A dealer in survey instruments needs a six-rotor survey drone with a stabilised camera mount. The dealer fits its own cameras, scanners and loggers, and sells the aircraft under its own name to surveying firms, so instruments change from order to order and crews repair in the field. They fly in dry weather and full sun, from hard, level ground or a mat.

The maker builds light metalwork and electronics. It has no dust extraction for cutting carbon sheet, and can pay only for small moulds.

| Need | Target or limit |
|---|---|
| Volume | 200 a year |
| Instruments | 3.5 kg, on the dealer's clamps for 12 mm round tube |
| Supply for instruments | 22.2 V and a serial line |
| Camera | 0.4 kg, up to 100 mm wide, 1/4-20 tripod thread |
| Battery, already stocked | 22.2 V, 10 Ah, 168 x 70 x 55 mm, 1.35 kg |
| Hover with everything aboard | 10 minutes |
| Mass with battery, without camera and instruments | at most 6 kg |
| Size without propellers | at most 950 wide, 800 long, 400 mm high |
| Camera held level | in banks up to 25° |
| Camera held plumb | with the nose up to 30° high |
| Landing | three times take-off weight, flat on hard ground |
| Field repair | an arm with its motor changed with hand tools, no soldering |
| Safety | rotors locked until the crew releases them on the ground |
| Cost to make | about €4,000 |

---

**What the rotors must lift**

1. *Thrust.* I budget 4.8 kg for the aircraft with battery and gimbal, but the pieces as sized add up to about 5.3 kg. With 3.9 kg of camera and instruments it takes off at 9.2 kg, or 90 N: 15 N a rotor. I design for 26 N a rotor, 1.7 times hover, to leave control in gusts.

2. *15 inch propellers on a 390 mm motor radius.* Six discs give 0.68 m². Ideal hover power is 90^1.5 / √(2 × 1.2 × 0.68) = 670 W; at about 61% overall that is 1,090 W, or 49 A. Ten minutes take 182 of the battery's 222 Wh.
   - 13 inch propellers have 75% of the area and need about 1,260 W: 210 Wh, with almost no reserve.
   - 17 inch propellers need a 441 mm radius, which makes the aircraft about 816 mm long, over the limit.
   - At 15 inches, neighbouring tips pass 390 − 381 = 9 mm apart, so the arms must be located well.

3. *Bought direct-drive outrunners.* Each takes about 182 W in a hover. At 88% efficiency and 86 rev/s that is 0.3 N m, against 0.35 rated and 0.55 peak. A gearbox would add wear for torque that isn't needed.

**Arms tuned below the rotors**

4. *Fixed carbon tubes, 20 x 18 mm.* The size limit allows arms that don't fold, and a hinge would put play into the 9 mm gap. Full thrust bends the tube at its socket by 26 N × 253 mm / 270 mm³ = 24 MPa, so stiffness decides. The tube's 30 N/mm with 0.22 kg at its tip gives 59 Hz on a rigid root, and I estimate 52 Hz with the joints. The rotors hover at 65 to 86 Hz, so they pass the resonance as they spool up. A 2 mm wall would give about 62 Hz with the same joints, at the edge of the hover range.

**A centre that opens**

5. *Two plates, 24 mm apart, on six root blocks.* A one-piece hub would start as a 3.4 kg billet and bury the wiring; the cost aim rules it out. Laser-cut 1.5 mm aluminium plates suit a shop that can't cut carbon sheet. Two dowels clock each block in the lower plate, and one cross bolt in a sleeve pins each arm.

6. *Plugged power.* Peak draw is 147 A, so the battery plug is a 150 A type and is also the main isolator. A board between the plates feeds six 40 A speed controllers, each with its own plug. Phase leads run inside the arms, and rubber bushes line the plates' cable holes. The instruments have a fused 22.2 V supply and a serial port at the rear hoop. A RUN line, low from power-on, holds the motor signals off until the safety button is pressed.

**Legs around a camera**

7. *Two bent hoops with two skids.* Four separate legs would need four stiff roots; each hoop makes two legs and the beam between them from one 12 x 1 mm tube. At three times weight each leg takes 68 N. Over 182 mm to the clamp, that is 141 MPa in the hoop. The gear strips hold the hoops 63 mm past their last bolts and see 226 MPa there; at their window, where 7 mm of width is left, the same moment would make 408 MPa. 6061 yields at about 276 MPa, so the strips are 7075, which yields at about 500. The legs' length comes from the unpowered gimbal, which hangs on a roll stop with 16 mm under the cradle, or 15.2 mm with the boom slid fully right. Legs 15 mm shorter would leave 0.2 mm there. At rest with everything aboard I estimate that hoops, strips and skids give 3.4 + 0.7 + 2.4 = 6.5 mm, so 8.7 mm is left for rubber feet and a mat to sink.

8. *Rails of 12 mm tube between the hoops.* They take the dealer's clamps directly. Two square cross bars under them carry the gimbal.

**A still picture**

9. *Direct-drive gimbal.* Geared servos are cheaper, but their backlash shows in the picture. The roll motor gives 0.25 N m rated and the tilt motor 0.1. A typical camera's mass centre lies 1 mm from the tilt axis (4 N mm) and 20 mm right of the roll axis, where its 78 N mm balances the tilt motor. I estimate 40 N mm left to hold in roll and 14 in tilt. Stops allow 30° of roll each way, and tilt from 125° down to 90° up. Each shaft runs in two 8 x 16 x 5 bearings.

10. *Soft mounts.* Eight rubber balls of 2 N/mm carry about 1.1 kg: 19 Hz, well under hover speed. They are pressed, not pulled, and the plate above them can't fall through the shelf if they tear. The autopilot, with a metal ring for mass, is 65 g on 2 N/mm: 28 Hz.

**Making 200 a year**

- Upper and lower plate: 6061, laser-cut, edges broken on the mill; the lower plate's dowel holes and slots are milled in one set-up.
- Motor mounts and damping ring: 6061, laser-cut. Gear strips: 7075, laser-cut and tapped.
- Antenna deck, battery tray, gimbal shelf and hanger: 2 mm phenolic laminate, routed.
- Root blocks, tube clamps, gimbal cases, roll housing, covers, hub and arms: 6061, milled, with bearing seat and stator bore cut in one set-up.
- Posts and boom sleeves: 6061, turned. Arm sleeves, gimbal shafts and pivot pin: stainless 303, turned.
- Hoops: 6061 tube with two 50 mm bends. Cross bars and boom: sawn and drilled in jigs; the boom's key slot is milled.
- Cradle and dome clips: 5052 sheet, laser-cut and bent.
- Dome: ASA sheet drawn over one tool, so its walls lean inward. An injection mould of that size won't pay at 200 a year.
- Tees and light clips in PA6, markers in ASA: small moulds, worthwhile at 1,200 to 1,600 a year. Feet: pressed EPDM.
- Neck and rail clamps: PA12 powder, printed, so these shapes need no mould.
- Power board and autopilot: FR4, assembled on the bench.
- Bought: motors, propellers, cut carbon tubes, speed controllers, radios, gimbal stators and rotors, bearings, lights and fasteners.

**Assembly and service**

1. Clamp and pin each motor mount on its arm; fit the motor.
2. Build the lower plate with root blocks, power board and speed controllers.
3. Join hoops, rails, skids and feet; add the cross bars, shelf and gimbal.
4. Set the open frame on the hoops, push in the arms, plug the motors, then fit sleeves and bolts.
5. Plug in all leads and close with the upper plate, which carries autopilot and radios.
6. Fit dome, antenna, propellers and battery.

To change an arm, lift the dome off, unplug the motor through its window in the upper plate, and draw one bolt and its sleeve.

**Check against the brief**

- Volume: suited to 200 a year.
- Instruments, 3.5 kg on 12 mm tube: fit met; at three times weight the rails see about 38 MPa from them. Clamps to be tested.
- Instrument supply: met, 22.2 V at 2 A with a serial port.
- Camera: met; 144 mm between the cradle's cheeks, slots for the 1/4-20 screw.
- Battery: met; its tray is 70 x 192 mm.
- Hover, 10 minutes: not shown. With 7 Wh for instruments at 2 A, under 15% is left for electronics and landing reserve, on an assumed 61% efficiency. Rotor power and usable capacity are to be tested; if they fall short, mass must come off.
- Mass: met at about 5.3 kg, though 0.5 kg over my own budget.
- Size: met, 832 x 727 x 371 mm with markers fitted.
- Level in a 25° bank: met, 30°.
- Plumb at 30° nose-up: met, 35°.
- Landing: hoops hold by calculation, at 141 of about 276 MPa, and so do the strips, even at 408 of about 500; skids, tees, clamps and lower plate to be tested. The legs then give about 19.5 mm, so an unpowered cradle can strike: the motor cut must leave the gimbal on.
- Field repair: met, with two hex keys, a small spanner and a plug.
- Safety lock: provided; to be tested.
- Full sun: ASA suits the dome; the heat under its dark shell must be worked out before release.
- Cost: not costed; a priced parts list has to come first. Laser-cut plates, stock tube, bought motors and the formed dome serve it.

Weak spots, still open where a change is named:

- Unpowered, the gimbal hangs on a roll stop with as little as 15.2 mm under the cradle, hence hard ground or a mat. With full instruments the legs' give leaves about 8.7 mm of that by my estimate: to be tested.
- At the same stops it clears a cross bar by only 2.5 mm, or 1.5 mm with the boom slid fully left. Its rubber mounts can move 4.5 mm, so it can hit: the stops must close in toward the 25° asked.
- A hard landing on one skid doubles the hoop's stress to 282 MPa, about its yield, and may bend it; the strips would see about 940 MPa and fail. Both need more section if the buyer wants that survived.
- Without a camera, roll needs about 120 of its 250 N mm.
- The 150 A plug has little margin over the 147 A peak: it needs a larger type or a current limit.
- The motors are open, so rain grounds the aircraft.

design.py (build123d, millimetres) builds the pieces and their assembly, and ends with product, the parts list, where each made piece names the folder of its shop programs. Its other words: bodies: what moves as one, the first standing still; joins: how the copies of a body hold; joints: a tree, each at 0 in the pose drawn; stops: copies that meet at the end of a range; cables: drawn only; order: each copy with the way it comes from, and how far; show: about six seconds of the product at work; carries: the load of its use; yearly: how many are made in a year; spec: the ratings, loads, sizes and flows of such a product; drives: what moves each axis; tools: tool points with their payload; balances: it walks, flies, swims or balances. Part 1 of 4:

FILE: design.py
"""Six-rotor survey drone with a two-axis camera gimbal. It flies toward +y, where the dome's ridge, the head light and the camera point; the red leg is to port."""

from functools import cache
from math import acos, cos, degrees, radians, sin, tan

from build123d import *


# ---- Holes and fits
M3, M3_CLEAR, M3_CLOSE = 3, 3.4, 3.2
M4, M4_CLOSE = 4, 4.3
M25, M25_CLEAR = 2.5, 2.9
LEAD_IN = 0.3
BOND = 0.04  # play of a bonded round seat
BEARING_GRIP = 0.01  # a bearing's seat is so much smaller than its outer ring
CLAMP_PLAY = 0.05
TUBE_PLAY = 0.15  # where a drawn tube slides into a closed bore
CLAMP_GAP = 0.8  # between the halves of a tube clamp
DRAFT = 0.6  # degrees, on moulded pieces
PIN_D, PIN_SEAT_D, PIN_FIT_D = 2.5, 2.48, 2.53  # dowels: the reamed hole that grips one, and the one that it slides into
PIN_ROOM = 1  # under a dowel in a blind hole

ARMS = [0, 60, 120, 180, 240, 300]
SECTORS = [30, 150, 210, 330]  # between the arms, clear of nose and tail
MOTOR_CIRCLE_R = 390
ARM_Z = 282
FRAME_T, PLATE_T, PLATE_GAP, PLATE_APOTHEM, PLATE_CORNER_R = 1.5, 2, 24, 116, 65
FLOOR_Z = ARM_Z - PLATE_GAP / 2
BELLY_Z = FLOOR_Z - FRAME_T
CEILING_Z = ARM_Z + PLATE_GAP / 2
ROOF_Z = CEILING_Z + FRAME_T
SIGNAL_HOLE_R, SECTOR_HOLE_R, CABLE_HOLE_D, CENTRE_VENT_D = 57, 60, 12, 62
VENT, VENT_CORNER_R = [(40, 7), (80, 27)], 5  # between the speed controllers: radius and half width at each end
PLUG_WINDOW_R, PLUG_WINDOW = 75, (17, 24)  # under the dome, over each motor plug
GIMBAL_SECTOR = 30  # its leads go down here
BUSH_BORE, BUSH_LIP_D, BUSH_LIP_T = 9, 14.5, 1.2
SPACERS = [(18, -107), (15, 97), (-15, 97)]
POST_D, POST_THREAD = 6, 8

# ---- Arm root block and arm
ROOT_R, ROOT_L, ROOT_W, ROOT_CORNER_R = 94, 22, 32, 1
SOCKET_END, SOCKET_D, SOCKET_FLATS = 43, 23.6, 22.4
ROOT_SHOULDER, ROOT_WAY_D, ROOT_TAIL_L, ROOT_TAIL_W, SOCKET_PLAY = 10, 15.5, 7, 12, 0.05
ROOT_SLIT_W, ROOT_SLIT_FROM = 1.6, 12  # the slit runs the length of the seat
ROOT_SCREWS = [(7, 0), (16, 13), (16, -13)]
ROOT_PINS, ROOT_PIN_L = [(10.5, 13.5), (10.5, -13.5)], 6  # they clock the arm in the lower plate
ROOT_PIN_TRAVEL = 0.3  # each way: the second dowel stands in a slot across the arm, which takes up the scatter of their distance
ROOT_THREAD, CROSS_BOLT_X = 7, 37
ARM_SLEEVE_D, ARM_SLEEVE_HOLE_D, ARM_SLEEVE_HEAD, ARM_WASHER = 5, 5.1, (8, 1), (5.3, 10, 1)
SOCKET_TRAVEL = 0.6  # the nut is so far from the sleeve's end; play and tolerances take 0.2 of it at most
ARM_SLEEVE_L = SOCKET_FLATS + ARM_WASHER[2] - SOCKET_TRAVEL
ARM_D, ARM_TIP_R = 20, 375
ARM_WALL = 1  # puts the first bending mode at 52 Hz (59 on a rigid root), under the 65 to 86 Hz of a hover, so that the rotors pass it as they spool up
ARM_END_ROOM = 1  # before the socket's floor: the sleeve alone places the arm
ARM_START_R = ROOT_R + ROOT_SHOULDER + ARM_END_ROOM
ARM_L = ARM_TIP_R - ARM_START_R
GROMMET_BORE, GROMMET_LIP, GROMMET_L, GROMMET_GRIP = 16, 1.2, 4, 0.2

# ---- Arm tip
TIP_CLAMP_R, TIP_CLAMP_L, TIP_CLAMP_W, TIP_CLAMP_H, TIP_SCREW_Y = 367, 12, 34, 12.5, 13
TIP_HEAD_SEAT = (6, 2.5)  # counterbore
TIP_PIN_L, TIP_PIN_HOLE_D = 4, 2.6
MOUNT_T, MOUNT_D, MOUNT_HOLE_D, MOUNT_FILLET = 2.5, 44, 10, 3
MOUNT_Z = ARM_Z + TIP_CLAMP_H
MOTOR_Z = MOUNT_Z + MOUNT_T
MOTOR_PCD = 25  # standard motor base: four M3 on 25
MARKER_R, MARKER_T, MARKER_H, MARKER_W, MARKER_FOOT_R = 23.5, 2.5, 21, 20, 19
MARKER_TURNS = [0, 0, -90, 0, 25, 90]

# ---- Rotor motor, a bought outrunner of 18 slots and 24 poles; heights from the underside of its base
BASE_D, BASE_T = 44, 5
STATOR_SHOULDER_D, STATOR_SEAT_D, TOWER_H, TOWER_BORE = 15, 12, 26, 7
BASE_VENT_R, BASE_VENT_L, BASE_VENT_W, LEAD_NOTCH_W, LEAD_NOTCH_FLOOR = 15.5, 12, 7, 9, 2.2
ROTOR_BEARING = (4, 9, 4, 5.6)  # 684ZZ: bore, outside, width, inner ring
STATOR_Z, STATOR_H, STATOR_D, STATOR_HUB_D, SLOTS, TOOTH_W, TOOTH_TIP, SLOT_MOUTH = 9, 14, 39, 21, 18, 2, 1.2, 1.6
COIL_R0, COIL_R1, COIL_W, COIL_H = 11.5, 17.5, 4.6, 19
POLES, AIR_GAP = 24, 0.3
BELL_D, BELL_BORE, RING_Z0, RING_Z1 = 44.6, 42.8, 5.8, 25.5
CAP_SPIGOT_Z, CAP_SPIGOT_D, CAP_CAVITY_D = 23.2, BELL_BORE, 40.4
CAP_RIM_Z, CAP_TOP_Z, CAP_SEAT_D = 27.5, 32, 22
CAP_VENTS, CAP_VENT_R0, CAP_VENT_R1, CAP_VENT_HALF, CAP_VENT_FILLET = 5, 11.5, 19.6, 21, 1.75
CAP_FORK_R, CAP_FORK_W, CAP_FORK_FILLET = 13, 7.4, 0.7  # the window where a spoke forks
SHIM_D, SHIM_T = 5.5, 0.3
CAP_UNDER_Z = TOWER_H + SHIM_T
SHAFT_D, SHAFT_Z0, SHAFT_Z1 = 4, -2.5, 37.5
CLIP_GROOVE_D, CLIP_GROOVE_W, E_CLIP_T = 3.2, 0.7, 0.6  # DIN 6799
CLIP_GROOVE_TOP_Z = CLIP_GROOVE_W - E_CLIP_T - SHIM_T

# ---- Propeller, 15 x 5 inch
PROP_HUB_T, PROP_HUB_L, PROP_HUB_W, PROP_SCREW_X = 4.5, 42, 19, 6  # standard hub: 4 bore, two 3 mm holes 12 apart
BLADE = [  # radius, chord, thickness, pitch angle, rise, sweep
    (9, 16.6, 4.2, 0, 0, 0), (22, 18, 3.9, 4, 0, 0), (36, 29, 3.4, 17, -0.5, -1), (52, 39, 3.2, 22, -1, -2),
    (72, 38.5, 2.9, 19, -0.7, -2), (100, 34, 2.5, 15, 0, -1.5), (130, 29, 2.1, 11, 0.5, -1), (160, 23, 1.7, 8, 1, -0.5),
    (178, 18, 1.4, 7, 1.5, 0), (187, 13, 1.1, 6, 1.5, 0), (190.5, 6, 0.8, 6, 1.5, 0)]
PROP_ANGLES = [94, -20, -9, 80, 11, -3]

# ---- Dome: height, half width, tail, shoulder, front corner, nose, shoulder radius
DOME = [(0, 88, -88, -52, 46, 121, 24), (25, 78, -82, -48, 41, 100, 24), (50, 64, -69, -42, 35, 80, 22), (75, 47, -49, -32, 27, 59, 18)]
DOME_WALL, DOME_EDGE_R, DOME_CREASE_R, DOME_TRIM = 1.4, 3, 6, 0.3
DOME_CLIP_T, DOME_CLIP_W, DOME_CLIP_R, DOME_CLIP_TAIL, DOME_CLIP_TAB, DOME_CLIP_CORNER_R = 0.8, 12, 0.8, 5, 8, 2
NOSE_CLIP = dict(turn=49.5, reach=7.1, lean=26)  # way that the foot points, screw to dome, slope of the tab
TAIL_CLIP = dict(turn=-68, reach=9.3, lean=11)

# ---- Landing gear
LEG_D, TUBE_WALL, HOOP_Y, HOOP_Z, HOOP_BEND_R, LEG_LEAN = 12, 1, 131, 256, 50, 25
SKID_X, SKID_Z, SKID_L = 273, 13, 544
FOOT_D, FOOT_Y, FOOT_MOUTH, FOOT_NOSE, FOOT_BORE = 26, 268, 9, 12, 11.7
TEE_D, TEE_L, TEE_H, TEE_BORE, TEE_SEAT, TEE_SCREW_Z, TEE_SLIT, TEE_BOSS_D = 16, 22, 25, 12.1, 11.5, 8.8, 1.5, 8
HOOP_HALF = SKID_X - (HOOP_Z - SKID_Z) * tan(radians(LEG_LEAN))  # to the corner that the bend rounds
LEG_L = (HOOP_Z - SKID_Z) / cos(radians(LEG_LEAN)) - TEE_SEAT
STRIP_X, STRIP_W, STRIP_L, STRIP_T, STRIP_BOLTS = 86, 16, 290, 3, [-68, -35, 35, 68]
HOOP_CLAMP_L, HOOP_CLAMP_W, HOOP_SCREW_Y = 10, 26, 9
HOOP_HEAD_SEAT, STRIP_WINDOW = (6, 2), (9, 52)  # the bolts go in from below, clear of the arms
HOOP_CLAMP_H = BELLY_Z - STRIP_T - HOOP_Z
RAIL_Z = 189
RAIL_X = SKID_X - (RAIL_Z - SKID_Z) * tan(radians(LEG_LEAN))
RAIL_L = 2 * (HOOP_Y - TEE_SEAT)
BAR_Y, BAR_SIZE, BAR_L, BAR_Z = 40, 15, 452, 173
CRUSH_SLEEVE_D, CRUSH_SLEEVE_HOLE_D = 5, 5.1
BAR_PLUG_W = BAR_SIZE - 2 * TUBE_WALL + 0.06  # its ribs are squeezed
BAR_TOP_Z, BAR_UNDER_Z = BAR_Z + BAR_SIZE / 2, BAR_Z - BAR_SIZE / 2
RAIL_CLAMP_W, RAIL_CLAMP_SCREW_X, RAIL_CLAMP_LUG, RAIL_CLAMP_TOP = 9, 11.5, 16, 4.5
LIGHT_L, LIGHT_W, LIGHT_T, LIGHT_Z, HEAD_LIGHT_X = 112, 11, 3.5, 108, -5
LIGHT_CLIP_L, LIGHT_CLIP_WALL, LIGHT_CLIP_BORE, LIGHT_CLIP_MOUTH, LIGHT_WIRE_D = 12, 1.5, 11.7, 10.6, 3.2
TIE_W, TIE_T, TIE_LEAD_D, LEG_TIE_Z, HOOP_TIE_X, BOOM_TIE_X, BOOM_TIE_ANGLE = 2.5, 0.8, 2.6, 120, 110, 43, 60
PAYLOAD_SOCKET, PAYLOAD_SOCKET_AT = (13, 6, 16), (98, -139, 205)  # it hangs on its lead, from a tie on the rear hoop

# ---- Battery, under the centre frame
BATTERY = (70, 168, 55)
TRAY_L, TRAY_POST_H, TRAY_POST_X, TRAY_POST_Y = 192, 63, 26, 90
TRAY_WINDOW, TRAY_END_WINDOW = (46, 64), (36, 76)  # a key reaches the hanger's screws through the first; the battery's leads pass the second
TRAY_TOP_Z = BELLY_Z - TRAY_POST_H
STRAP_Y, STRAP_W, STRAP_T = 45, 20, 1.2
SENSOR_Y, SENSOR, SENSOR_TOP, SENSOR_THREAD = -106, (28, 30, 7), 15, 5.5  # its board lies on an insulating base
SENSOR_SCREWS = [(x, SENSOR_Y + y) for x in (10.5, -10.5) for y in (9, -6)]
MAIN_PLUG, MAIN_PLUG_DEPTH, MAIN_SOCKET_L, MAIN_POLE_Y = (40, 26, 14), 12, 19, 6  # AS150 contacts in a two-pole shell; it is gripped below the hoop

# ---- Electronics
POWER_BOARD_D, BOARD_T, POWER_BOARD_LIFT, POWER_SCREW_R = 84, 1.6, 5, 35
POWER_BOARD_Z = FLOOR_Z + POWER_BOARD_LIFT
BOARD_TOP_Z = POWER_BOARD_Z + BOARD_T
TERMINAL_X, TERMINAL_Y, TERMINAL_W, TERMINAL_H, TERMINAL_THREAD = 6.5, -33, 10, 7, 6.5  # the battery's leads are bolted on
TERMINAL_ROWS, TERMINAL_PITCH, TERMINAL_PIN_W, TERMINAL_PIN_L, TERMINAL_HOLE_D = 4, 2.54, 1.13, 3, 1.45  # square press-fit pins, 1.6 over the corners
MAIN_LEAD_D, LUG_W, LUG_T, LUG_REACH, LUG_BARREL_D, LUG_BARREL_L = 6.5, 9, 1.2, 10, 7, 9
XT30_R, XT30, XT30_DEPTH, XT30_PLUG_H = 24, (5.2, 10.2, 10.7), 6.5, 7  # the speed controllers' sockets; the plugs rise into the upper plate's vent
XT30_PITCH, XT30_PIN_D, XT30_PIN_L, XT30_HOLE_D, ESC_LEAD_Y = 5, 1.6, 3, 1.8, 5  # Amass XT30UPB
POWER_PLUG_R, AUTOPILOT_SECTOR, PAYLOAD_PLUG_ANGLE, LEG_PLUG_ANGLE = 37, 150, 320, 70  # the leg lights' sockets lie so far each side of the tail
ESC_R, ESC, MOTOR_PLUG, PLUG_DEPTH, PLUG_GRIP, PHASE_Z = 45, (30, 20, 10), (14, 12, 6), 4, 0.04, 275.5
AUTOPILOT_D, ISOLATOR_D, ISOLATOR_H, AUTOPILOT_SCREW_R, OUTER_PLUG_R, INNER_PLUG_R = 88, 8, 13, 38, 37, 25
ISOLATOR_THREAD, CAMERA_PLUG_ANGLE, USB_PLUG_ANGLE = 4, 45, 15
DAMPING_RING_BORE, DAMPING_RING_T, AUTOPILOT_LIFT = 40, 2.5, 2.5  # with the board 65 g on 2 N/mm: 28 Hz, under half the hover speed
DAMPING_RING_Z = ROOF_Z + ISOLATOR_H
AUTOPILOT_Z = DAMPING_RING_Z + DAMPING_RING_T + AUTOPILOT_LIFT
DECK, DECK_POST_H, DECK_POST_X, DECK_POST_Y, DECK_HOLE_Y = (106, 44), 45, 48, 15, 12
DECK_Z = ROOF_Z + DECK_POST_H
RADIO_Y, MODEM, RECEIVER = 63, (40, 22, 10), (38, 22, 13)
SWITCH_AT, SWITCH_D, SWITCH_HOLE_D = (104, -45), 7, 7.2
USB_AT, USB_D, USB_HOLE_D, USB_L, USB_FLANGE, USB_NUT = (103, 45), 12, 12.3, 14, (15, 2), (14, 2.5)  # under the frame: logs are read with the dome on
USB_MOUTH = (8.34, 2.56, 6.2)  # USB Type-C receptacle
ANTENNA_AT, SMA_D, SMA_HOLE_D = (-17, -107), 6.35, 6.5  # SMA bulkhead, 1/4-36
ANTENNA_D, ANTENNA_TIP_D, ANTENNA_H, ANTENNA_L, ANTENNA_DROOP, ANTENNA_TURN = 9.5, 5, 30, 150, 5, 176

# ---- Gimbal
ROLL_Z, ROLL_FACE_Y, BOOM_Y = 104, -90, -45
ROLL_ANGLE, TILT_ANGLE = 30, 88  # as it hangs unpowered, on its roll stop; the other lies as far from level, and the cross bars leave room for no more
TILT_UP, TILT_DOWN = 90, 125  # from level to each tilt stop: it holds the camera plumb at 35 degrees of pitch
DAMPER_XS, DAMPER_YS = (-37, -14, 14, 37), (-54, 18)  # round the mass centre of gimbal and camera
DAMPERS = [(x, y) for x in DAMPER_XS for y in DAMPER_YS]
DAMPER_D, DAMPER_H, DAMPER_NECK_D, DAMPER_LIP_D, DAMPER_LIP_T, DAMPER_BORE = 13, 11, 7, 9.5, 1.5, 4  # as loaded
DAMPER_TRAVEL, DAMPER_EDGE = 4.5, 7.5
SHELF_X0, SHELF_X1, SHELF_BOLT_X, SHELF_HOLE_D = -60, 115, 52, 14
SHELF_TOP_Z = BAR_TOP_Z + PLATE_T
CONTROLLER_X, CONTROLLER = 90, (40, 40, 10)
HANGER_Z = SHELF_TOP_Z + DAMPER_H
NECK_TOP_Z = BAR_UNDER_Z - DAMPER_TRAVEL
NECK_BROW, NECK_CROWN, NECK_CHIN_Z = (-95, 140), (-64, NECK_TOP_Z), ROLL_Z + 20  # the ends of the sloping face, and the step over the motor
NECK_PROFILE = [(-91, ROLL_Z - 16), (-67, ROLL_Z - 16), (-67, 130), (-50, 147), (1, 153), (1, NECK_TOP_Z), NECK_CROWN, NECK_BROW, (-95, NECK_CHIN_Z), (-91, NECK_CHIN_Z)]
NECK_HOLLOW = [(-91, ROLL_Z), (-91, 136), (-63, 155), (3, 155), (3, ROLL_Z)]
NECK_WALL, NECK_PLAY, NECK_SIDE_Z = 3, 0.3, 8
NECK_FLANGE, NECK_DISH_R, NECK_DISH_DEPTH, NECK_EYE_D, NECK_EYE_Y = (80, 30, 2.5), 48, 3.5, 9, -60
PILLAR_D, PILLAR_X, PILLAR_YS = 9, 12, (-22, -6)
NECK_SCREWS = [(s * PILLAR_X, y) for s in (-1, 1) for y in PILLAR_YS]
INSERT_D, INSERT_L = 4, 5
CASE_W, CASE_CORNER_R, CASE_L, COVER_T, CASE_SCREW, CASE_THREAD = 36, 3, 21, 5, 14.5, 6
CASE_BORE, CASE_BORE_DEPTH, BEARING_LIP_D, PILOT_H, PILOT_PLAY = 32, 16, 13, 1.5, 0.05
CASE_SPIGOT_D, CASE_SPIGOT_H, COVER_POCKET_DEPTH, COVER_NOTCH_W, PHASE_HOLE_X = 30, 1, 3, 3.4, 12
ENCODER_D, ENCODER_T = 20, 1  # spigot and seat centre the chip within 0.05 of its magnet
ENCODER_SEAT_DEPTH = COVER_POCKET_DEPTH + ENCODER_T
GIMBAL_BEARING = (8, 16, 5, 10.6)  # 688ZZ
GIMBAL_SEAT = (GIMBAL_BEARING[1] - BEARING_GRIP, GIMBAL_BEARING[2])
ROLL_STATOR_L, TILT_STATOR_L, END_TURNS, GIMBAL_STATOR_BORE, ROTOR_SEAT_D, END_PLAY = 30, 14, 2, 18, 10, 0.2
ENCODER_MAGNET_D, ENCODER_MAGNET_H, MAGNET_SEAT = 6, 3, 2  # magnetised across
HOUSING_L, HOUSING_THREAD = 22, 7
ROLL_SHAFT_END, SHAFT_FLAT, SHAFT_FLAT_L, SHAFT_BORE, SHAFT_SOLID = 33, 0.6, 4, 5, 3
ROLL_STOP_R, ROLL_STOP_L, STOP_PAD_D, STOP_PAD_L, STOP_SLOT_W, STOP_SLOT_DEPTH = 12, 8, 4.5, 3.5, 5, 3
HUB_L, HUB_D, HUB_NOSE, HUB_GRUB_X = 18, 30, 22, 5
BOOM_D, BOOM_WALL, BOOM_LEFT, BOOM_RIGHT = 20, 1.5, -70, 86
BOOM_KEY_L, BOOM_KEY_PLAY, BOOM_TRIM = 8, 0.05, 2  # the boom slides so far each way to balance a camera
SLEEVE_D, SLEEVE_L, SLEEVE_END, SLEEVE_PILOT_D, SLEEVE_PILOT_H, SLEEVE_SCREW_Y = 23, 20, 6, 6, 2, 7
SLEEVE_PIN_Z, SLEEVE_PIN_L, BOOM_END_ROOM = 13, 24, 1  # the sawn ends stay off the sleeves' floors: the pins alone place the boom
BOOM_INSET = SLEEVE_END + BOOM_END_ROOM
BOOM_L = BOOM_RIGHT - BOOM_LEFT - 2 * BOOM_INSET
BOOM_KEY_X, BOOM_PINS_X = -BOOM_LEFT - BOOM_INSET, [SLEEVE_PIN_Z - BOOM_INSET, BOOM_L + BOOM_INSET - SLEEVE_PIN_Z]
YOKE_L, YOKE_DROOP, YOKE_T, YOKE_EYE_D, YOKE_WINDOW = 68, 10, 6, 24, (17, 12)
YOKE_POSTS, YOKE_POST_SEAT, MOTOR_ARM_T, MOTOR_ARM_GAP = [-52, -24], 1.5, 4, 4
MOTOR_ARM_OFFSET, YOKE_POST_H = MOTOR_ARM_T + MOTOR_ARM_GAP, MOTOR_ARM_GAP + 2 * YOKE_POST_SEAT
CRADLE_GAP, CRADLE_T, CRADLE_BEND_R, CRADLE_W, CRADLE_DROP, CRADLE_EYE_D, CRADLE_FLANK = 4, 2, 2, 50, 36, 22, 26
TILT_STOP_R = (CRADLE_EYE_D + STOP_PAD_D) / 2 / cos(radians((TILT_UP + TILT_DOWN) / 2 - 90 + CRADLE_FLANK))  # over the axis, where the cheek's flanks meet its pad
TILT_STOP_ANGLE = (TILT_DOWN - TILT_UP) / 2 - 90 - YOKE_DROOP
PIVOT_ARM_HUMP, PIVOT_WINDOW, PIVOT_WINDOW_AT = 10, (42, 16), (-34, -2.5)
CRADLE_L = BOOM_RIGHT - BOOM_LEFT - 2 * CRADLE_GAP
CRADLE_SLOTS, CAMERA_SLOT_W, CAMERA_SLOT_L = [-4, -52], 6.6, 36  # for the 1/4-20 camera screw
DRIVE_FLATS, DRIVE_L, DRIVE_PLAY, DRIVE_THREAD = 5, 1.8, 0.05, 7  # a square keys the cradle
PIVOT_HEAD_D, PIVOT_HEAD_T, PIVOT_FLOAT = 10, 1.5, 0.7

ON_BASE = (Align.CENTER, Align.CENTER, Align.MIN)
UNDER_TOP = (Align.CENTER, Align.CENTER, Align.MAX)


def polar(r, angle, across=0):
    a = radians(angle)
    return (r * cos(a) - across * sin(a), r * sin(a) + across * cos(a))


def square(x, y):
    return [(sx * x, sy * y) for sx in (1, -1) for sy in (1, -1)]


def half_section(points):
    """The half section (radius, height) of a round piece."""
    with BuildSketch(Plane.XZ) as section:
        with BuildLine():
            Polyline(*points, close=True)
        make_face()
    return section.sketch


ROOT_HOLES = [polar(ROOT_R + x, a, y) for a in ARMS for x, y in ROOT_SCREWS]
ROOT_PIN_HOLES = [polar(ROOT_R + x, a, y) for a in ARMS for x, y in ROOT_PINS]
POWER_SCREWS = [polar(POWER_SCREW_R, a) for a in ARMS if a % 180]
TERMINALS = [(s * TERMINAL_X, TERMINAL_Y) for s in (1, -1)]  # plus, minus
TERMINAL_PINS = GridLocations(TERMINAL_PITCH, TERMINAL_PITCH, TERMINAL_ROWS, TERMINAL_ROWS).locations
AUTOPILOT_SCREWS = [polar(AUTOPILOT_SCREW_R, a) for a in SECTORS]
MOTOR_SCREWS = [polar(MOTOR_PCD / 2, a) for a in (45, -45, 135, -135)]
STRIP_HOLES = [(s * STRIP_X, y) for s in (1, -1) for y in STRIP_BOLTS]
STRIP_THREADS = [(0, s * HOOP_Y + t * HOOP_SCREW_Y) for s in (1, -1) for t in (1, -1)]
TRAY_POSTS = square(TRAY_POST_X, TRAY_POST_Y)
DECK_POSTS = square(DECK_POST_X, DECK_POST_Y)
CASE_SCREWS = square(CASE_SCREW, CASE_SCREW)
SHELF_BOLTS = square(SHELF_BOLT_X, BAR_Y)
BAR_BOLTS_X = [s * x for s in (1, -1) for x in (SHELF_BOLT_X, RAIL_X + RAIL_CLAMP_SCREW_X)]
ROOF_CABLE_HOLES = [*[polar(SIGNAL_HOLE_R, a) for a in ARMS], *[polar(SECTOR_HOLE_R, a) for a in SECTORS]]
BELLY_CABLE_HOLE = polar(SECTOR_HOLE_R, GIMBAL_SECTOR)
TILT_STOP_AT = polar(TILT_STOP_R, TILT_STOP_ANGLE)


# ======== Centre frame

def plate_outline():
    with BuildSketch() as outline:
        RegularPolygon(PLATE_APOTHEM, 6, major_radius=False, rotation=30)
        fillet(outline.vertices(), PLATE_CORNER_R)
    return outline.sketch


def make_upper_plate():
    with BuildPart() as plate:
        extrude(plate_outline(), FRAME_T)
        with Locations(*ROOT_HOLES, *SPACERS, *AUTOPILOT_SCREWS, *DECK_POSTS):
            Hole(M3_CLEAR / 2)
        with Locations(*ROOF_CABLE_HOLES):
            Hole(CABLE_HOLE_D / 2)
        with Locations(ANTENNA_AT):
            Hole(SMA_HOLE_D / 2)
        Hole(CENTRE_VENT_D / 2)
        with BuildSketch():
            with PolarLocations(PLUG_WINDOW_R, len(ARMS)):
                RectangleRounded(*PLUG_WINDOW, 4)
        extrude(amount=FRAME_T, mode=Mode.SUBTRACT)
    return plate.part


def make_lower_plate():
    with BuildSketch() as vent:
        Polygon(*[(r, -half) for r, half in VENT], *VENT[::-1], align=None)
        fillet(vent.vertices(), VENT_CORNER_R)
    with BuildPart() as plate:
        extrude(plate_outline(), FRAME_T)
        with Locations(*ROOT_HOLES, *SPACERS, *POWER_SCREWS, *STRIP_HOLES, *TRAY_POSTS, *SENSOR_SCREWS):
            Hole(M3_CLEAR / 2)
        with PolarLocations(ROOT_R, len(ARMS)), Locations(ROOT_PINS[0]):
            Hole(PIN_FIT_D / 2)
        with Locations(BELLY_CABLE_HOLE):
            Hole(CABLE_HOLE_D / 2)
        with Locations(SWITCH_AT):
            Hole(SWITCH_HOLE_D / 2)
        with Locations(USB_AT):
            Hole(USB_HOLE_D / 2)
        Hole(CENTRE_VENT_D / 2)
        with BuildSketch():
            with PolarLocations(0, len(ARMS) - 1, GIMBAL_SECTOR + 60, 300):
                add(vent.sketch)
            with Locations((0, SENSOR_Y)):
                RectangleRounded(MAIN_PLUG[2] + 0.6, MAIN_PLUG[1] + 0.6, 2)
            with PolarLocations(ROOT_R, len(ARMS)), Locations(ROOT_PINS[1]):
                SlotCenterToCenter(2 * ROOT_PIN_TRAVEL, PIN_FIT_D, rotation=90)
        extrude(amount=FRAME_T, mode=Mode.SUBTRACT)
    return plate.part


def make_root_block():
    """Spaces the plates and holds an arm in a slit socket; x runs outward."""
    bore = ARM_D + SOCKET_PLAY
    with BuildPart() as block:
        with BuildSketch(Plane.YZ):
            RectangleRounded(ROOT_W, PLATE_GAP, ROOT_CORNER_R)
        extrude(amount=ROOT_L)
        with BuildSketch(Plane.YZ.offset(ROOT_L)):
            Circle(SOCKET_D / 2)
            Rectangle(SOCKET_FLATS, PLATE_GAP, mode=Mode.INTERSECT)
        extrude(amount=SOCKET_END - ROOT_L)
        with Locations((0, (ROOT_TAIL_W + ROOT_W) / 2), (0, -(ROOT_TAIL_W + ROOT_W) / 2)):
            Box(2 * ROOT_TAIL_L, ROOT_W, PLATE_GAP, mode=Mode.SUBTRACT)
        with Locations(Plane.YZ.offset(SOCKET_END)):
            CounterSinkHole(bore / 2, bore / 2 + LEAD_IN, SOCKET_END - ROOT_SHOULDER, 90)
            Hole(ROOT_WAY_D / 2)
        with Locations(Plane.XZ):
            with Locations((CROSS_BOLT_X, 0)):
                Hole(ARM_SLEEVE_HOLE_D / 2)
        for face in (PLATE_GAP / 2, -PLATE_GAP / 2):
            with Locations(*[(x, y, face) for x, y in ROOT_SCREWS]):
                Hole(M3 / 2, ROOT_THREAD)
        with Locations(*[(x, y, -PLATE_GAP / 2) for x, y in ROOT_PINS]):
            Hole(PIN_SEAT_D / 2, ROOT_PIN_L - FRAME_T + PIN_ROOM)
        with BuildSketch():
            SlotCenterPoint((SOCKET_END, 0), (ROOT_SLIT_FROM, 0), ROOT_SLIT_W)
        extrude(amount=-PLATE_GAP, mode=Mode.SUBTRACT)
    return block.part


def post(height):
    """A round post, tapped M3 at both ends."""
    r = POST_D / 2
    with BuildPart() as piece:
        revolve(half_section([(0, 0), (r - LEAD_IN, 0), (r, LEAD_IN), (r, height - LEAD_IN), (r - LEAD_IN, height), (0, height)]), Axis.Z)
        with Locations((0, 0, 0), (0, 0, height)):
            Hole(M3 / 2, POST_THREAD)
    return piece.part


def make_plate_spacer():
    return post(PLATE_GAP)


def make_deck_post():
    return post(DECK_POST_H)


def make_tray_post():
    return post(TRAY_POST_H)


def make_antenna_deck():
    with BuildPart() as deck:
        with BuildSketch():
            RectangleRounded(*DECK, 7)
        extrude(amount=PLATE_T)
        with Locations(*DECK_POSTS):
            Hole(M3_CLEAR / 2)
        with Locations((0, DECK_HOLE_Y)):
            Hole(CABLE_HOLE_D / 2)
    return deck.part


def make_battery_tray():
    with BuildPart() as tray:
        with BuildSketch():
            RectangleRounded(BATTERY[0], TRAY_L, 6)
            RectangleRounded(*TRAY_WINDOW, 6, mode=Mode.SUBTRACT)
            with GridLocations(0, TRAY_L, 1, 2):
                RectangleRounded(*TRAY_END_WINDOW, 6, mode=Mode.SUBTRACT)
        extrude(amount=PLATE_T)
        with Locations(*TRAY_POSTS):
            Hole(M3_CLEAR / 2)
    return tray.part


def make_power_board():
    with BuildPart() as board:
        Cylinder(POWER_BOARD_D / 2, BOARD_T, align=ON_BASE)
        with Locations(*POWER_SCREWS):
            Hole(M3_CLOSE / 2)
        with Locations(*TERMINALS), Locations(*TERMINAL_PINS):
            Hole(TERMINAL_HOLE_D / 2)
        with PolarLocations(XT30_R, len(ARMS)), GridLocations(0, XT30_PITCH, 1, 2):
            Hole(XT30_HOLE_D / 2)
    return board.part


def make_autopilot():
    with BuildPart() as board:
        Cylinder(AUTOPILOT_D / 2, BOARD_T, align=ON_BASE)
        with Locations(*AUTOPILOT_SCREWS):
            Hole(M3_CLOSE / 2)
    return board.part


def make_damping_ring():
    """Adds mass under the autopilot, and ties the heads of its four soft isolators together."""
    with BuildPart() as plate:
        Cylinder(AUTOPILOT_D / 2, DAMPING_RING_T, align=ON_BASE)
        Hole(DAMPING_RING_BORE / 2)
        with Locations(*AUTOPILOT_SCREWS):
            Hole(M3_CLEAR / 2)
    return plate.part


# ======== Dome

def dome_section(z, half, tail, shoulder, corner, nose, shoulder_r, inset):
    with BuildSketch(Plane.XY.offset(z)) as section:
        with BuildLine():
            Polyline((half, shoulder), (half, corner), (0, nose), (-half, corner), (-half, shoulder))
            ThreePointArc((-half, shoulder), (0, tail), (half, shoulder))
        make_face()
        fillet(section.vertices().filter_by(lambda v: v.Y > 0), DOME_CREASE_R)
        fillet(section.vertices().filter_by(lambda v: v.Y < 0), shoulder_r)
        if inset:
            offset(amount=-inset, mode=Mode.REPLACE)
    return section.sketch


@cache
def dome_body(wall=0.0):
    """The dome as a solid; with wall, the room inside it."""
    with BuildPart() as body:
        lean = [1.05, 1.1, 1.15, 1.2]  # a sloping wall is wider in a level section
        loft([dome_section(*row, wall * k) for row, k in zip(DOME, lean)])
        if wall:
            split(bisect_by=Plane.XY.offset(DOME[-1][0] - wall), keep=Keep.BOTTOM)
        fillet(body.faces().sort_by(Axis.Z)[-1].edges(), DOME_EDGE_R - wall)
    return body.part


def make_dome():
    outside, room = dome_body(), dome_body(DOME_WALL)
    with BuildPart() as dome:
        add(outside)
        add(room, mode=Mode.SUBTRACT)
        split(bisect_by=Plane.XY.offset(DOME_TRIM))
    return dome.part


def dome_clip(reach, lean, **_):
    """An angle that is bonded to the dome and screwed to the frame; the screw stands at the origin."""
    bend, outer = 90 - lean, DOME_CLIP_R + DOME_CLIP_T
    foot = reach - outer * tan(radians(bend / 2))
    with BuildPart() as clip:
        with BuildSketch(Plane.XZ):
            with BuildLine():
                Line((DOME_CLIP_TAIL, 0), (-foot, 0))
                heel = CenterArc((-foot, outer), outer, -90, -bend)
                tab = PolarLine(heel @ 1, DOME_CLIP_TAB, 180 - bend)
                end = PolarLine(tab @ 1, DOME_CLIP_T, 90 - bend)
                inner = CenterArc((-foot, outer), DOME_CLIP_R, -90, -bend)
                Line(end @ 1, inner @ 1)
                Polyline(inner @ 0, (DOME_CLIP_TAIL, DOME_CLIP_T), (DOME_CLIP_TAIL, 0))
            make_face()
        extrude(amount=DOME_CLIP_W / 2, both=True)
        fillet(clip.edges().filter_by(Axis.Z).group_by(Axis.X)[-1], DOME_CLIP_CORNER_R)
        Hole(M3_CLEAR / 2)
    return clip.part


def make_nose_clip():
    return dome_clip(**NOSE_CLIP)


def make_tail_clip():
    return dome_clip(**TAIL_CLIP)


# ======== Arms

def tube(diameter, length, wall=TUBE_WALL):
    """A tube along x from the origin."""
    with BuildPart() as piece:
        with BuildSketch(Plane.YZ):
            Circle(diameter / 2)
            Circle(diameter / 2 - wall, mode=Mode.SUBTRACT)
        extrude(amount=length)
    return piece.part


def make_arm():
    stock = tube(ARM_D, ARM_L, ARM_WALL)
    with BuildPart() as arm:
        add(stock)
        with Locations(Plane.XZ.shift_origin((ROOT_R + CROSS_BOLT_X - ARM_START_R, 0, 0))):
            Hole(ARM_SLEEVE_HOLE_D / 2)
        with Locations((TIP_CLAMP_R - ARM_START_R, 0, -ARM_D / 2)):
            Hole(TIP_PIN_HOLE_D / 2, 2 * ARM_WALL)
    return arm.part


def make_arm_sleeve():
    """Pins the arm, and keeps the bolt's thread off the motor's leads. It ends inside the nut's washer, so the bolt draws the socket freely; z = 0 is under its head."""
    bore, r, head, end = M3_CLOSE / 2, ARM_SLEEVE_D / 2, ARM_SLEEVE_HEAD[0] / 2, -ARM_SLEEVE_L
    with BuildPart() as sleeve:
        revolve(half_section([(bore, end), (r - LEAD_IN, end), (r, end + LEAD_IN), (r, 0), (head, 0), (head, ARM_SLEEVE_HEAD[1]), (bore, ARM_SLEEVE_HEAD[1])]), Axis.Z)
    return sleeve.part


def clamp_half(tube_d, length, width, height, screw_y, hole, head_seat=None, pin=False):
    """Half of a tube clamp, above the tube's axis, which is x. The lower half sinks the screws' heads."""
    with BuildPart() as half:
        with BuildSketch(Plane.YZ) as profile:
            with Locations((0, CLAMP_GAP / 2)):
                Rectangle(width, height - CLAMP_GAP / 2, align=(Align.CENTER, Align.MIN))
            fillet(profile.vertices(), 0.6)
            Circle((tube_d + CLAMP_PLAY) / 2, mode=Mode.SUBTRACT)
        extrude(amount=length / 2, both=True)
        with Locations((0, screw_y), (0, -screw_y)):
            Hole(hole / 2)
        if pin:
            Hole(PIN_SEAT_D / 2)
        if head_seat:
            with Locations((0, screw_y, height), (0, -screw_y, height)):
                Hole(head_seat[0] / 2, head_seat[1])
    return half.part


def make_tip_saddle():
    return clamp_half(ARM_D, TIP_CLAMP_L, TIP_CLAMP_W, TIP_CLAMP_H, TIP_SCREW_Y, M3)


def make_tip_cap():
    return clamp_half(ARM_D, TIP_CLAMP_L, TIP_CLAMP_W, TIP_CLAMP_H, TIP_SCREW_Y, M3_CLOSE, TIP_HEAD_SEAT, pin=True)


def make_motor_mount():
    clamp_x = TIP_CLAMP_R - MOTOR_CIRCLE_R
    with BuildPart() as mount:
        with BuildSketch() as outline:
            Circle(MOUNT_D / 2)
            Rectangle(TIP_CLAMP_L / 2 - clamp_x, TIP_CLAMP_W + 3, align=(Align.MAX, Align.CENTER))
            fillet(outline.vertices().filter_by(lambda v: v.X < 0 and abs(v.Y) > 1), MOUNT_FILLET)
            with PolarLocations(BASE_VENT_R, 3, -90, 270):  # under the motor's vents; its fourth lies over the clamp
                SlotOverall(BASE_VENT_L, BASE_VENT_W, rotation=90, mode=Mode.SUBTRACT)
        extrude(amount=MOUNT_T)
        with Locations(*MOTOR_SCREWS, (clamp_x, TIP_SCREW_Y), (clamp_x, -TIP_SCREW_Y)):
            Hole(M3_CLEAR / 2)
        Hole(MOUNT_HOLE_D / 2)
    return mount.part


def make_marker():
    """A coloured flag beside the motor; its foot is stuck under the mount, clear of the screws, and its step lies on the mount's rim."""
    outer = MARKER_R + MARKER_T
    with BuildPart() as marker:
        for inner, height, taper in ((MARKER_FOOT_R, -MARKER_T, 0), (MARKER_R, MARKER_H, DRAFT), (MOUNT_D / 2 + BOND, MARKER_T, 0)):
            with BuildSketch():
                Circle(outer)
                Circle(inner, mode=Mode.SUBTRACT)
                Rectangle(2 * outer, MARKER_W, align=(Align.MIN, Align.CENTER), mode=Mode.INTERSECT)
            extrude(amount=height, taper=taper)
    return marker.part


# ======== Rotor motor

def make_motor_base():
    r, seat, width, tower = BASE_D / 2, ROTOR_BEARING[1] / 2, ROTOR_BEARING[2], STATOR_SEAT_D / 2
    with BuildPart() as base:
        revolve(half_section([
            (seat + LEAD_IN, 0), (r - 1, 0), (r, 1), (r, BASE_T), (STATOR_SHOULDER_D / 2, BASE_T), (STATOR_SHOULDER_D / 2, STATOR_Z),
            (tower, STATOR_Z), (tower, TOWER_H - LEAD_IN), (tower - LEAD_IN, TOWER_H), (seat + LEAD_IN, TOWER_H), (seat, TOWER_H - LEAD_IN),
            (seat, TOWER_H - width), (TOWER_BORE / 2, TOWER_H - width), (TOWER_BORE / 2, width), (seat, width), (seat, LEAD_IN)]), Axis.Z)
        with BuildSketch():
            with PolarLocations(BASE_VENT_R, 4):
                SlotOverall(BASE_VENT_L, BASE_VENT_W, rotation=90)
        extrude(amount=BASE_T, mode=Mode.SUBTRACT)
        with Locations((-BASE_VENT_R, 0, LEAD_NOTCH_FLOOR)):
            Box(r, LEAD_NOTCH_W, BASE_T, align=(Align.MAX, Align.CENTER, Align.MIN), mode=Mode.SUBTRACT)
        with Locations(*MOTOR_SCREWS):
            Hole(M3 / 2)
    return base.part


def make_bell_cap():
    r, spigot, bore = BELL_D / 2, CAP_SPIGOT_D / 2, SHAFT_D / 2
    with BuildPart() as cap:
        revolve(half_section([
            (bore, CAP_UNDER_Z), (CAP_CAVITY_D / 2, CAP_UNDER_Z), (CAP_CAVITY_D / 2, CAP_SPIGOT_Z), (spigot - LEAD_IN, CAP_SPIGOT_Z),
            (spigot, CAP_SPIGOT_Z + LEAD_IN), (spigot, RING_Z1), (r, RING_Z1), (r, CAP_RIM_Z), (CAP_SEAT_D / 2, CAP_TOP_Z), (bore, CAP_TOP_Z)]), Axis.Z)
        extrude(cap_vents(), CAP_TOP_Z, mode=Mode.SUBTRACT)
        with Locations((PROP_SCREW_X, 0), (-PROP_SCREW_X, 0)):
            Hole(M3 / 2, CAP_TOP_Z)
    return cap.part


def cap_vents():
    with BuildSketch() as vent:
        Circle(CAP_VENT_R1)
        Circle(CAP_VENT_R0, mode=Mode.SUBTRACT)
        Polygon((0, 0), polar(BELL_D, 90 - CAP_VENT_HALF), polar(BELL_D, 90 + CAP_VENT_HALF), align=None, mode=Mode.INTERSECT)
        fillet(vent.vertices(), CAP_VENT_FILLET)
    with BuildSketch() as fork:
        Polygon((0, CAP_FORK_R), (CAP_FORK_W / 2, CAP_VENT_R1), (-CAP_FORK_W / 2, CAP_VENT_R1), align=None)
        fillet(fork.vertices(), CAP_FORK_FILLET)
    with BuildSketch() as vents:
        with PolarLocations(0, CAP_VENTS):
            add(vent.sketch)
        with PolarLocations(0, CAP_VENTS, 180 / CAP_VENTS):
            add(fork.sketch)
    return vents.sketch


def make_flux_ring():
    r, bore = BELL_D / 2, BELL_BORE / 2
    with BuildPart() as ring:
        revolve(half_section([(bore, RING_Z0), (r, RING_Z0), (r, RING_Z1), (bore + LEAD_IN, RING_Z1), (bore, RING_Z1 - LEAD_IN)]), Axis.Z)
    return ring.part


def make_motor_shaft():
    r, groove, top = SHAFT_D / 2, CLIP_GROOVE_D / 2, CLIP_GROOVE_TOP_Z
    with BuildPart() as shaft:
        revolve(half_section([
            (0, SHAFT_Z0), (r - LEAD_IN, SHAFT_Z0), (r, SHAFT_Z0 + LEAD_IN), (r, top - CLIP_GROOVE_W), (groove, top - CLIP_GROOVE_W), (groove, top),
            (r, top), (r, SHAFT_Z1 - LEAD_IN), (r - LEAD_IN, SHAFT_Z1), (0, SHAFT_Z1)]), Axis.Z)
    return shaft.part


@cache
def make_stator_core():
    with BuildPart() as core:
        with BuildSketch(Plane.XY.offset(STATOR_Z)):
            Circle(STATOR_D / 2)
            Circle(STATOR_D / 2 - TOOTH_TIP, mode=Mode.SUBTRACT)
            with PolarLocations(STATOR_D / 2, SLOTS, 180 / SLOTS):
                Rectangle(4 * TOOTH_TIP, SLOT_MOUTH, mode=Mode.SUBTRACT)
            with PolarLocations(0, SLOTS):
                Rectangle((STATOR_D - TOOTH_TIP) / 2, TOOTH_W, align=(Align.MIN, Align.CENTER))
            Circle(STATOR_HUB_D / 2)
            Circle(STATOR_SEAT_D / 2, mode=Mode.SUBTRACT)
        extrude(amount=STATOR_H)
    return core.part


def make_winding():
    with BuildPart() as coil:
        with BuildSketch(Plane.YZ.offset(COIL_R0)):
            with Locations((0, STATOR_Z + STATOR_H / 2)):
                SlotOverall(COIL_H, COIL_W, rotation=90)
                Rectangle(TOOTH_W, STATOR_H, mode=Mode.SUBTRACT)
        extrude(amount=COIL_R1 - COIL_R0)
    with BuildPart() as winding:
        with PolarLocations(0, SLOTS):
            add(coil.part)
    return winding.part


def make_rotor_magnets():
    bore = STATOR_D / 2 + AIR_GAP
    with BuildPart() as magnets:
        with BuildSketch(Plane.XY.offset(STATOR_Z)):
            Circle(BELL_BORE / 2)
            Circle(bore, mode=Mode.SUBTRACT)
            with PolarLocations(bore, POLES):
                Rectangle(2, 0.8, mode=Mode.SUBTRACT)
        extrude(amount=STATOR_H)
    return magnets.part


def propeller(hand):
    """hand is 1 for a propeller that turns anticlockwise, seen from above."""
    sections = []
    for radius, chord, thick, pitch, rise, sweep in BLADE:
        camber = min(pitch, 12) / 12 * 0.03 * chord
        nose = min(pitch, 12) / 12 * 0.35
        with BuildSketch(Plane.YZ.offset(radius)) as section:
            with BuildLine(Location((hand * sweep, PROP_HUB_T / 2 + rise), hand * pitch)):
                turns = [radians(t) for t in range(0, 360, 30)]
                Spline(*[(hand * chord / 2 * cos(t), thick / 2 * sin(t) * (1 + nose * cos(t)) + camber * (sin(t) ** 2 - 0.5)) for t in turns], periodic=True)
            make_face()
        sections.append(section.sketch)
    with BuildPart() as blade:
        loft(sections)
    with BuildPart() as prop:
        with BuildSketch():
            Ellipse(PROP_HUB_L / 2, PROP_HUB_W / 2)
        extrude(amount=PROP_HUB_T)
        with PolarLocations(0, 2):
            add(blade.part)
        Hole(SHAFT_D / 2 + 0.03, 2 * PROP_HUB_T)
        with Locations((PROP_SCREW_X, 0), (-PROP_SCREW_X, 0)):
            Hole(M3_CLOSE / 2, 2 * PROP_HUB_T)
    return prop.part


# ======== Landing gear

def make_hoop():
    end_x, end_z = polar(LEG_L, LEG_LEAN - 90)
    with BuildPart() as hoop:
        with BuildLine(Plane.XZ) as path:
            FilletPolyline((-HOOP_HALF - end_x, end_z), (-HOOP_HALF, 0), (HOOP_HALF, 0), (HOOP_HALF + end_x, end_z), radius=HOOP_BEND_R)
        way = path.wire()
        with BuildSketch(Plane(way @ 0, z_dir=way % 0)):
            Circle(LEG_D / 2)
            Circle(LEG_D / 2 - TUBE_WALL, mode=Mode.SUBTRACT)
        sweep(path=way)
    return hoop.part


def make_skid():
    return tube(LEG_D, SKID_L)


def make_rail():
    return tube(LEG_D, RAIL_L)


def make_tee():
    """One screw draws the slit tee shut on the tube that runs through it (y) and on the one that ends in it (z)."""
    with BuildPart() as tee:
        with BuildSketch(Plane.XZ):
            Circle(TEE_D / 2)
        extrude(amount=TEE_L / 2, both=True)
        chamfer(tee.edges().filter_by(GeomType.CIRCLE), 0.8)
        Cylinder(TEE_D / 2 - 0.2, TEE_H, align=ON_BASE)
        with BuildSketch(Plane.YZ):
            with Locations((0, TEE_SCREW_Z)):
                Circle(TEE_BOSS_D / 2)
        extrude(amount=TEE_D / 2, both=True)
        with Locations(Plane.XZ):
            Hole(TEE_BORE / 2)
        with Locations((0, 0, TEE_H)):
            CounterSinkHole(TEE_BORE / 2, TEE_BORE / 2 + 0.5, TEE_H - TEE_SEAT, 90)
        with Locations(Plane.YZ.shift_origin((0, 0, TEE_SCREW_Z))):
            Hole(M3_CLOSE / 2)
        Box(TEE_SLIT, TEE_L, TEE_H, align=ON_BASE, mode=Mode.SUBTRACT)
    return tee.part


def make_foot():
    with BuildPart() as foot:
        Sphere(FOOT_D / 2)
        with Locations((0, 0, -FOOT_MOUTH)):
            Box(FOOT_D, FOOT_D, FOOT_MOUTH + FOOT_NOSE, align=ON_BASE, mode=Mode.INTERSECT)
        with Locations(Location((0, 0, -FOOT_MOUTH), (180, 0, 0))):
            CounterSinkHole(FOOT_BORE / 2, FOOT_BORE / 2 + 0.8, FOOT_MOUTH + SKID_L / 2 - FOOT_Y, 90)
    return foot.part


def make_gear_strip():
    with BuildPart() as strip:
        with BuildSketch():
            RectangleRounded(STRIP_W, STRIP_L, 3)
            RectangleRounded(*STRIP_WINDOW, 4, mode=Mode.SUBTRACT)
        extrude(amount=STRIP_T)
        with Locations(*[(0, y) for y in STRIP_BOLTS]):
            Hole(M3_CLEAR / 2)
        with Locations(*STRIP_THREADS):
            Hole(M3 / 2)
    return strip.part


def make_hoop_saddle():
    return clamp_half(LEG_D, HOOP_CLAMP_L, HOOP_CLAMP_W, HOOP_CLAMP_H, HOOP_SCREW_Y, M3_CLOSE)


def make_hoop_cap():
    return clamp_half(LEG_D, HOOP_CLAMP_L, HOOP_CLAMP_W, HOOP_CLAMP_H, HOOP_SCREW_Y, M3_CLOSE, HOOP_HEAD_SEAT)

def make_cross_bar():
    """At each bolt a sleeve drops through the top wall, so that the tube isn't crushed."""
    with BuildPart() as bar:
        with BuildSketch(Plane.YZ):
            Rectangle(BAR_SIZE, BAR_SIZE)
            Rectangle(BAR_SIZE - 2 * TUBE_WALL, BAR_SIZE - 2 * TUBE_WALL, mode=Mode.SUBTRACT)
        extrude(amount=BAR_L / 2, both=True)
        with Locations(*[(x, 0, BAR_SIZE / 2) for x in BAR_BOLTS_X]):
            Hole(M3_CLEAR / 2)
            Hole(CRUSH_SLEEVE_HOLE_D / 2, BAR_SIZE / 2)
    return bar.part


def make_rail_clamp():
    """A slit ring round the rail (y); its screw also holds the cross bar."""
    r = RAIL_Z - BAR_TOP_Z
    with BuildPart() as clamp:
        with BuildSketch(Plane.XZ):
            Circle(r)
            with Locations((0, -r)):
                Rectangle(RAIL_CLAMP_LUG, r + RAIL_CLAMP_TOP, align=Align.MIN)
            Circle(TEE_BORE / 2, mode=Mode.SUBTRACT)
            Rectangle(RAIL_CLAMP_LUG, TEE_SLIT, align=(Align.MIN, Align.CENTER), mode=Mode.SUBTRACT)
        extrude(amount=RAIL_CLAMP_W / 2, both=True)
        with Locations((RAIL_CLAMP_SCREW_X, 0)):
            Hole(M3_CLEAR / 2)
    return clamp.part


def make_light_clip():
    """Springs onto the hoop (x) over the end of a light bar, which lies toward -x and stops at a web."""
    top = LEG_D / 2 + LIGHT_T
    with BuildPart() as clip:
        with BuildSketch(Plane.YZ) as profile:
            Circle(LIGHT_CLIP_BORE / 2 + LIGHT_CLIP_WALL)
            Rectangle(LIGHT_W + 2 * LIGHT_CLIP_WALL, top + LIGHT_CLIP_WALL, align=(Align.CENTER, Align.MIN))
            fillet(profile.vertices().group_by(Axis.Y)[-1], LIGHT_CLIP_WALL)
            Circle(LIGHT_CLIP_BORE / 2, mode=Mode.SUBTRACT)
            Polygon((-LIGHT_CLIP_MOUTH / 2, 0), (-LIGHT_CLIP_MOUTH / 2, -3), (-LEG_D * 0.7, -LEG_D / 2), (0, -LEG_D), (LEG_D * 0.7, -LEG_D / 2),
                    (LIGHT_CLIP_MOUTH / 2, -3), (LIGHT_CLIP_MOUTH / 2, 0), align=None, mode=Mode.SUBTRACT)
            Rectangle(LIGHT_WIRE_D, top, align=(Align.CENTER, Align.MIN), mode=Mode.SUBTRACT)
        extrude(amount=LIGHT_CLIP_L / 2, both=True, taper=DRAFT)
        for start, depth in ((0, -LIGHT_CLIP_L / 2), (LIGHT_CLIP_WALL, LIGHT_CLIP_L / 2)):
            with BuildSketch(Plane.YZ.offset(start)):
                Rectangle(LIGHT_W + 0.1, top, align=(Align.CENTER, Align.MIN))
            extrude(amount=depth, taper=-DRAFT, mode=Mode.SUBTRACT)
    return clip.part


# ======== Gimbal. A motor's z points to its output, and is 0 on the face that carries it

def damper_field():
    """The outline round the dampers, which shelf and hanger share."""
    with BuildSketch() as field:
        with Locations((0, sum(DAMPER_YS) / 2)):
            Rectangle(2 * (max(DAMPER_XS) + DAMPER_EDGE), DAMPER_YS[1] - DAMPER_YS[0] + 2 * DAMPER_EDGE)
    return field.sketch


def make_gimbal_shelf():
    """The neck's pillars rise through its window, with room to sway."""
    field, reach = damper_field(), PILLAR_D / 2 + DAMPER_TRAVEL
    with BuildPart() as shelf:
        with BuildSketch() as outline:
            Rectangle(-2 * SHELF_X0, 2 * BAR_Y + BAR_SIZE)
            Rectangle(SHELF_X1, CONTROLLER[1] + 10, align=(Align.MIN, Align.CENTER))
            add(field)
            fillet(outline.vertices(), 5)
            with Locations((0, sum(PILLAR_YS) / 2)):
                RectangleRounded(2 * (PILLAR_X + reach), PILLAR_YS[1] - PILLAR_YS[0] + 2 * reach, reach, mode=Mode.SUBTRACT)
        extrude(amount=PLATE_T)
        with Locations(*SHELF_BOLTS):
            Hole(M3_CLEAR / 2)
        with Locations(*DAMPERS):
            Hole(DAMPER_NECK_D / 2)
        with Locations((SHELF_BOLT_X, 0)):
            Hole(SHELF_HOLE_D / 2)
    return shelf.part


def make_hanger():
    """Rests on the dampers, above the shelf and too large for its window: the gimbal presses the balls, and stays on if they tear."""
    field = damper_field()
    with BuildPart() as hanger:
        with BuildSketch() as outline:
            add(field)
            fillet(outline.vertices(), DAMPER_EDGE)
        extrude(amount=PLATE_T)
        with Locations(*NECK_SCREWS):
            Hole(M3_CLEAR / 2)
        with Locations(*DAMPERS):
            Hole(DAMPER_NECK_D / 2)
    return hanger.part


def make_neck():
    """A hollow fork with a dished back, from the hanger down to the roll housing; its flange stops a rebound at the rear cross bar. Drawn where it stands."""
    gap, brow, crown = CASE_W + NECK_PLAY, Vector(0, *NECK_BROW), Vector(0, *NECK_CROWN)
    slope = Plane((brow + crown) / 2, x_dir=(1, 0, 0), z_dir=Vector(1, 0, 0).cross(crown - brow))
    with BuildPart() as neck:
        with BuildSketch(Plane.YZ) as side:
            Polygon(*NECK_PROFILE[::-1], align=None)
            fillet(side.vertices().filter_by(lambda v: v.Y not in (NECK_TOP_Z, NECK_CHIN_Z)), 3)
        extrude(amount=gap / 2 + NECK_WALL, both=True)
        with BuildSketch(Plane.YZ):
            Polygon(*NECK_HOLLOW[::-1], align=None)
            with Locations((ROLL_FACE_Y, ROLL_Z)):
                Rectangle(2 * CASE_W, gap + 4)
        extrude(amount=gap / 2, both=True, mode=Mode.SUBTRACT)
        with BuildSketch(Plane.XY.offset(NECK_TOP_Z)):
            with Locations((0, crown.Y)):
                RectangleRounded(*NECK_FLANGE[:2], 3, align=(Align.CENTER, Align.MIN))
        extrude(amount=-NECK_FLANGE[2])
        with Locations(slope), Locations((0, 0, NECK_DISH_R - NECK_DISH_DEPTH)):
            Cylinder(NECK_DISH_R, 2 * (crown - brow).length, rotation=(90, 0, 0), mode=Mode.SUBTRACT)
        with Locations((0, NECK_EYE_Y, NECK_TOP_Z)):
            Hole(NECK_EYE_D / 2)
        with Locations(*[(x, y, NECK_TOP_Z) for x, y in NECK_SCREWS]):
            Cylinder(PILLAR_D / 2, HANGER_Z - NECK_TOP_Z, align=ON_BASE)
        fillet(neck.edges(Select.LAST).filter_by(GeomType.CIRCLE).group_by(Axis.Z)[0], 2)
        with Locations(*[(x, y, HANGER_Z) for x, y in NECK_SCREWS]):
            Hole(INSERT_D / 2, INSERT_L + 1.5)
        with Locations(Plane.YZ):
            with Locations(*[(ROLL_FACE_Y + HOUSING_SIDE_Z, ROLL_Z + s * NECK_SIDE_Z) for s in (1, -1)]):
                Hole(M3_CLEAR / 2)
    return neck.part


def case_outline(z=0):
    with BuildSketch(Plane.XY.offset(z)) as outline:
        RectangleRounded(CASE_W, CASE_W, CASE_CORNER_R)
    return outline.sketch


def make_gimbal_case():
    seat, width = GIMBAL_SEAT
    spigot, back = CASE_SPIGOT_D / 2, -CASE_L - CASE_SPIGOT_H
    with BuildPart() as case:
        extrude(case_outline(), -CASE_L)
        revolve(half_section([(0, -CASE_L), (0, back), (spigot - LEAD_IN, back), (spigot, back + LEAD_IN), (spigot, -CASE_L)]), Axis.Z)
        CounterSinkHole(CASE_BORE / 2, CASE_BORE / 2 + LEAD_IN, CASE_BORE_DEPTH, 90)
        with Locations((0, 0, -CASE_BORE_DEPTH)):
            CounterSinkHole(seat / 2, seat / 2 + LEAD_IN, width, 90)
        Hole(BEARING_LIP_D / 2)
        with Locations(*CASE_SCREWS):
            Hole(M25_CLEAR / 2)
        with Locations((PHASE_HOLE_X, 0)):
            Hole(M3_CLOSE / 2)
    return case.part


def make_encoder_cover():
    seat = (CASE_SPIGOT_D + PILOT_PLAY) / 2
    with BuildPart() as cover:
        extrude(case_outline(), -COVER_T)
        Hole(seat, COVER_POCKET_DEPTH)
        chamfer(cover.faces().sort_by(Axis.Z)[-1].inner_wires().edges(), LEAD_IN)
        with BuildSketch():
            Circle((ENCODER_D + PILOT_PLAY) / 2)
            Rectangle(CASE_W, COVER_NOTCH_W, align=(Align.MIN, Align.CENTER))
        extrude(amount=-ENCODER_SEAT_DEPTH, mode=Mode.SUBTRACT)
        with Locations(*CASE_SCREWS):
            Hole(M25_CLEAR / 2)
    return cover.part


def motor_face():
    """Adds the pilot and threads that the tilt motor takes to the piece being built."""
    pilot = (CASE_BORE - PILOT_PLAY) / 2
    revolve(half_section([(0, 0), (0, -PILOT_H), (pilot - LEAD_IN, -PILOT_H), (pilot, LEAD_IN - PILOT_H), (pilot, 0)]), Axis.Z)
    Hole(BEARING_LIP_D / 2)
    with Locations(*CASE_SCREWS):
        Hole(M25 / 2, CASE_THREAD)


def bearing_seat(z):
    """Adds a seat that opens toward -z."""
    seat, width = GIMBAL_SEAT
    with Locations(Location((0, 0, z), (180, 0, 0))):
        CounterSinkHole(seat / 2, seat / 2 + LEAD_IN, width, 90)


ROLL_BEARING_Z = HOUSING_L - GIMBAL_BEARING[2] - 1
SHAFT_TAIL_Z = -CASE_BORE_DEPTH - GIMBAL_BEARING[2]
DRIVE_Z = YOKE_T + CRADLE_GAP
ROLL_SHOULDER_Z, TILT_SHOULDER_Z = ROLL_BEARING_Z - END_PLAY, MOTOR_ARM_OFFSET - END_PLAY
HOUSING_SIDE_Z = (ROLL_BEARING_Z + HOUSING_L) / 2
HOUSING_SIDE_SCREWS = [(s * CASE_W / 2, t * NECK_SIDE_Z, HOUSING_SIDE_Z) for s in (1, -1) for t in (1, -1)]


def roll_stop_slot():
    """The padded pin of the hub runs in it, and meets its ends; -y is up."""
    short = degrees((STOP_SLOT_W - STOP_PAD_D) / 2 / ROLL_STOP_R)
    with BuildSketch(Plane.XY.offset(HOUSING_L)) as slot:
        with BuildLine(mode=Mode.PRIVATE):
            arc = CenterArc((0, 0), ROLL_STOP_R, -90 - ROLL_ANGLE + short, 2 * (ROLL_ANGLE - short))
        SlotArc(arc, STOP_SLOT_W)
    return slot.sketch


def make_roll_housing():
    """The output half of the roll motor's case; the long stator centres both halves."""
    with BuildPart() as housing:
        extrude(case_outline(), HOUSING_L)
        with Locations(Rot(180, 0, 0)):
            CounterSinkHole(CASE_BORE / 2, CASE_BORE / 2 + LEAD_IN, ROLL_BEARING_Z, 90)
        Hole(BEARING_LIP_D / 2)
        with Locations(*CASE_SCREWS):
            Hole(M25 / 2, CASE_THREAD)
        bearing_seat(ROLL_BEARING_Z)
        with Locations(*[Location(at, (0, 90, 0)) for at in HOUSING_SIDE_SCREWS]):
            Hole(M3 / 2, HOUSING_THREAD)
        extrude(roll_stop_slot(), -STOP_SLOT_DEPTH, mode=Mode.SUBTRACT)
    return housing.part
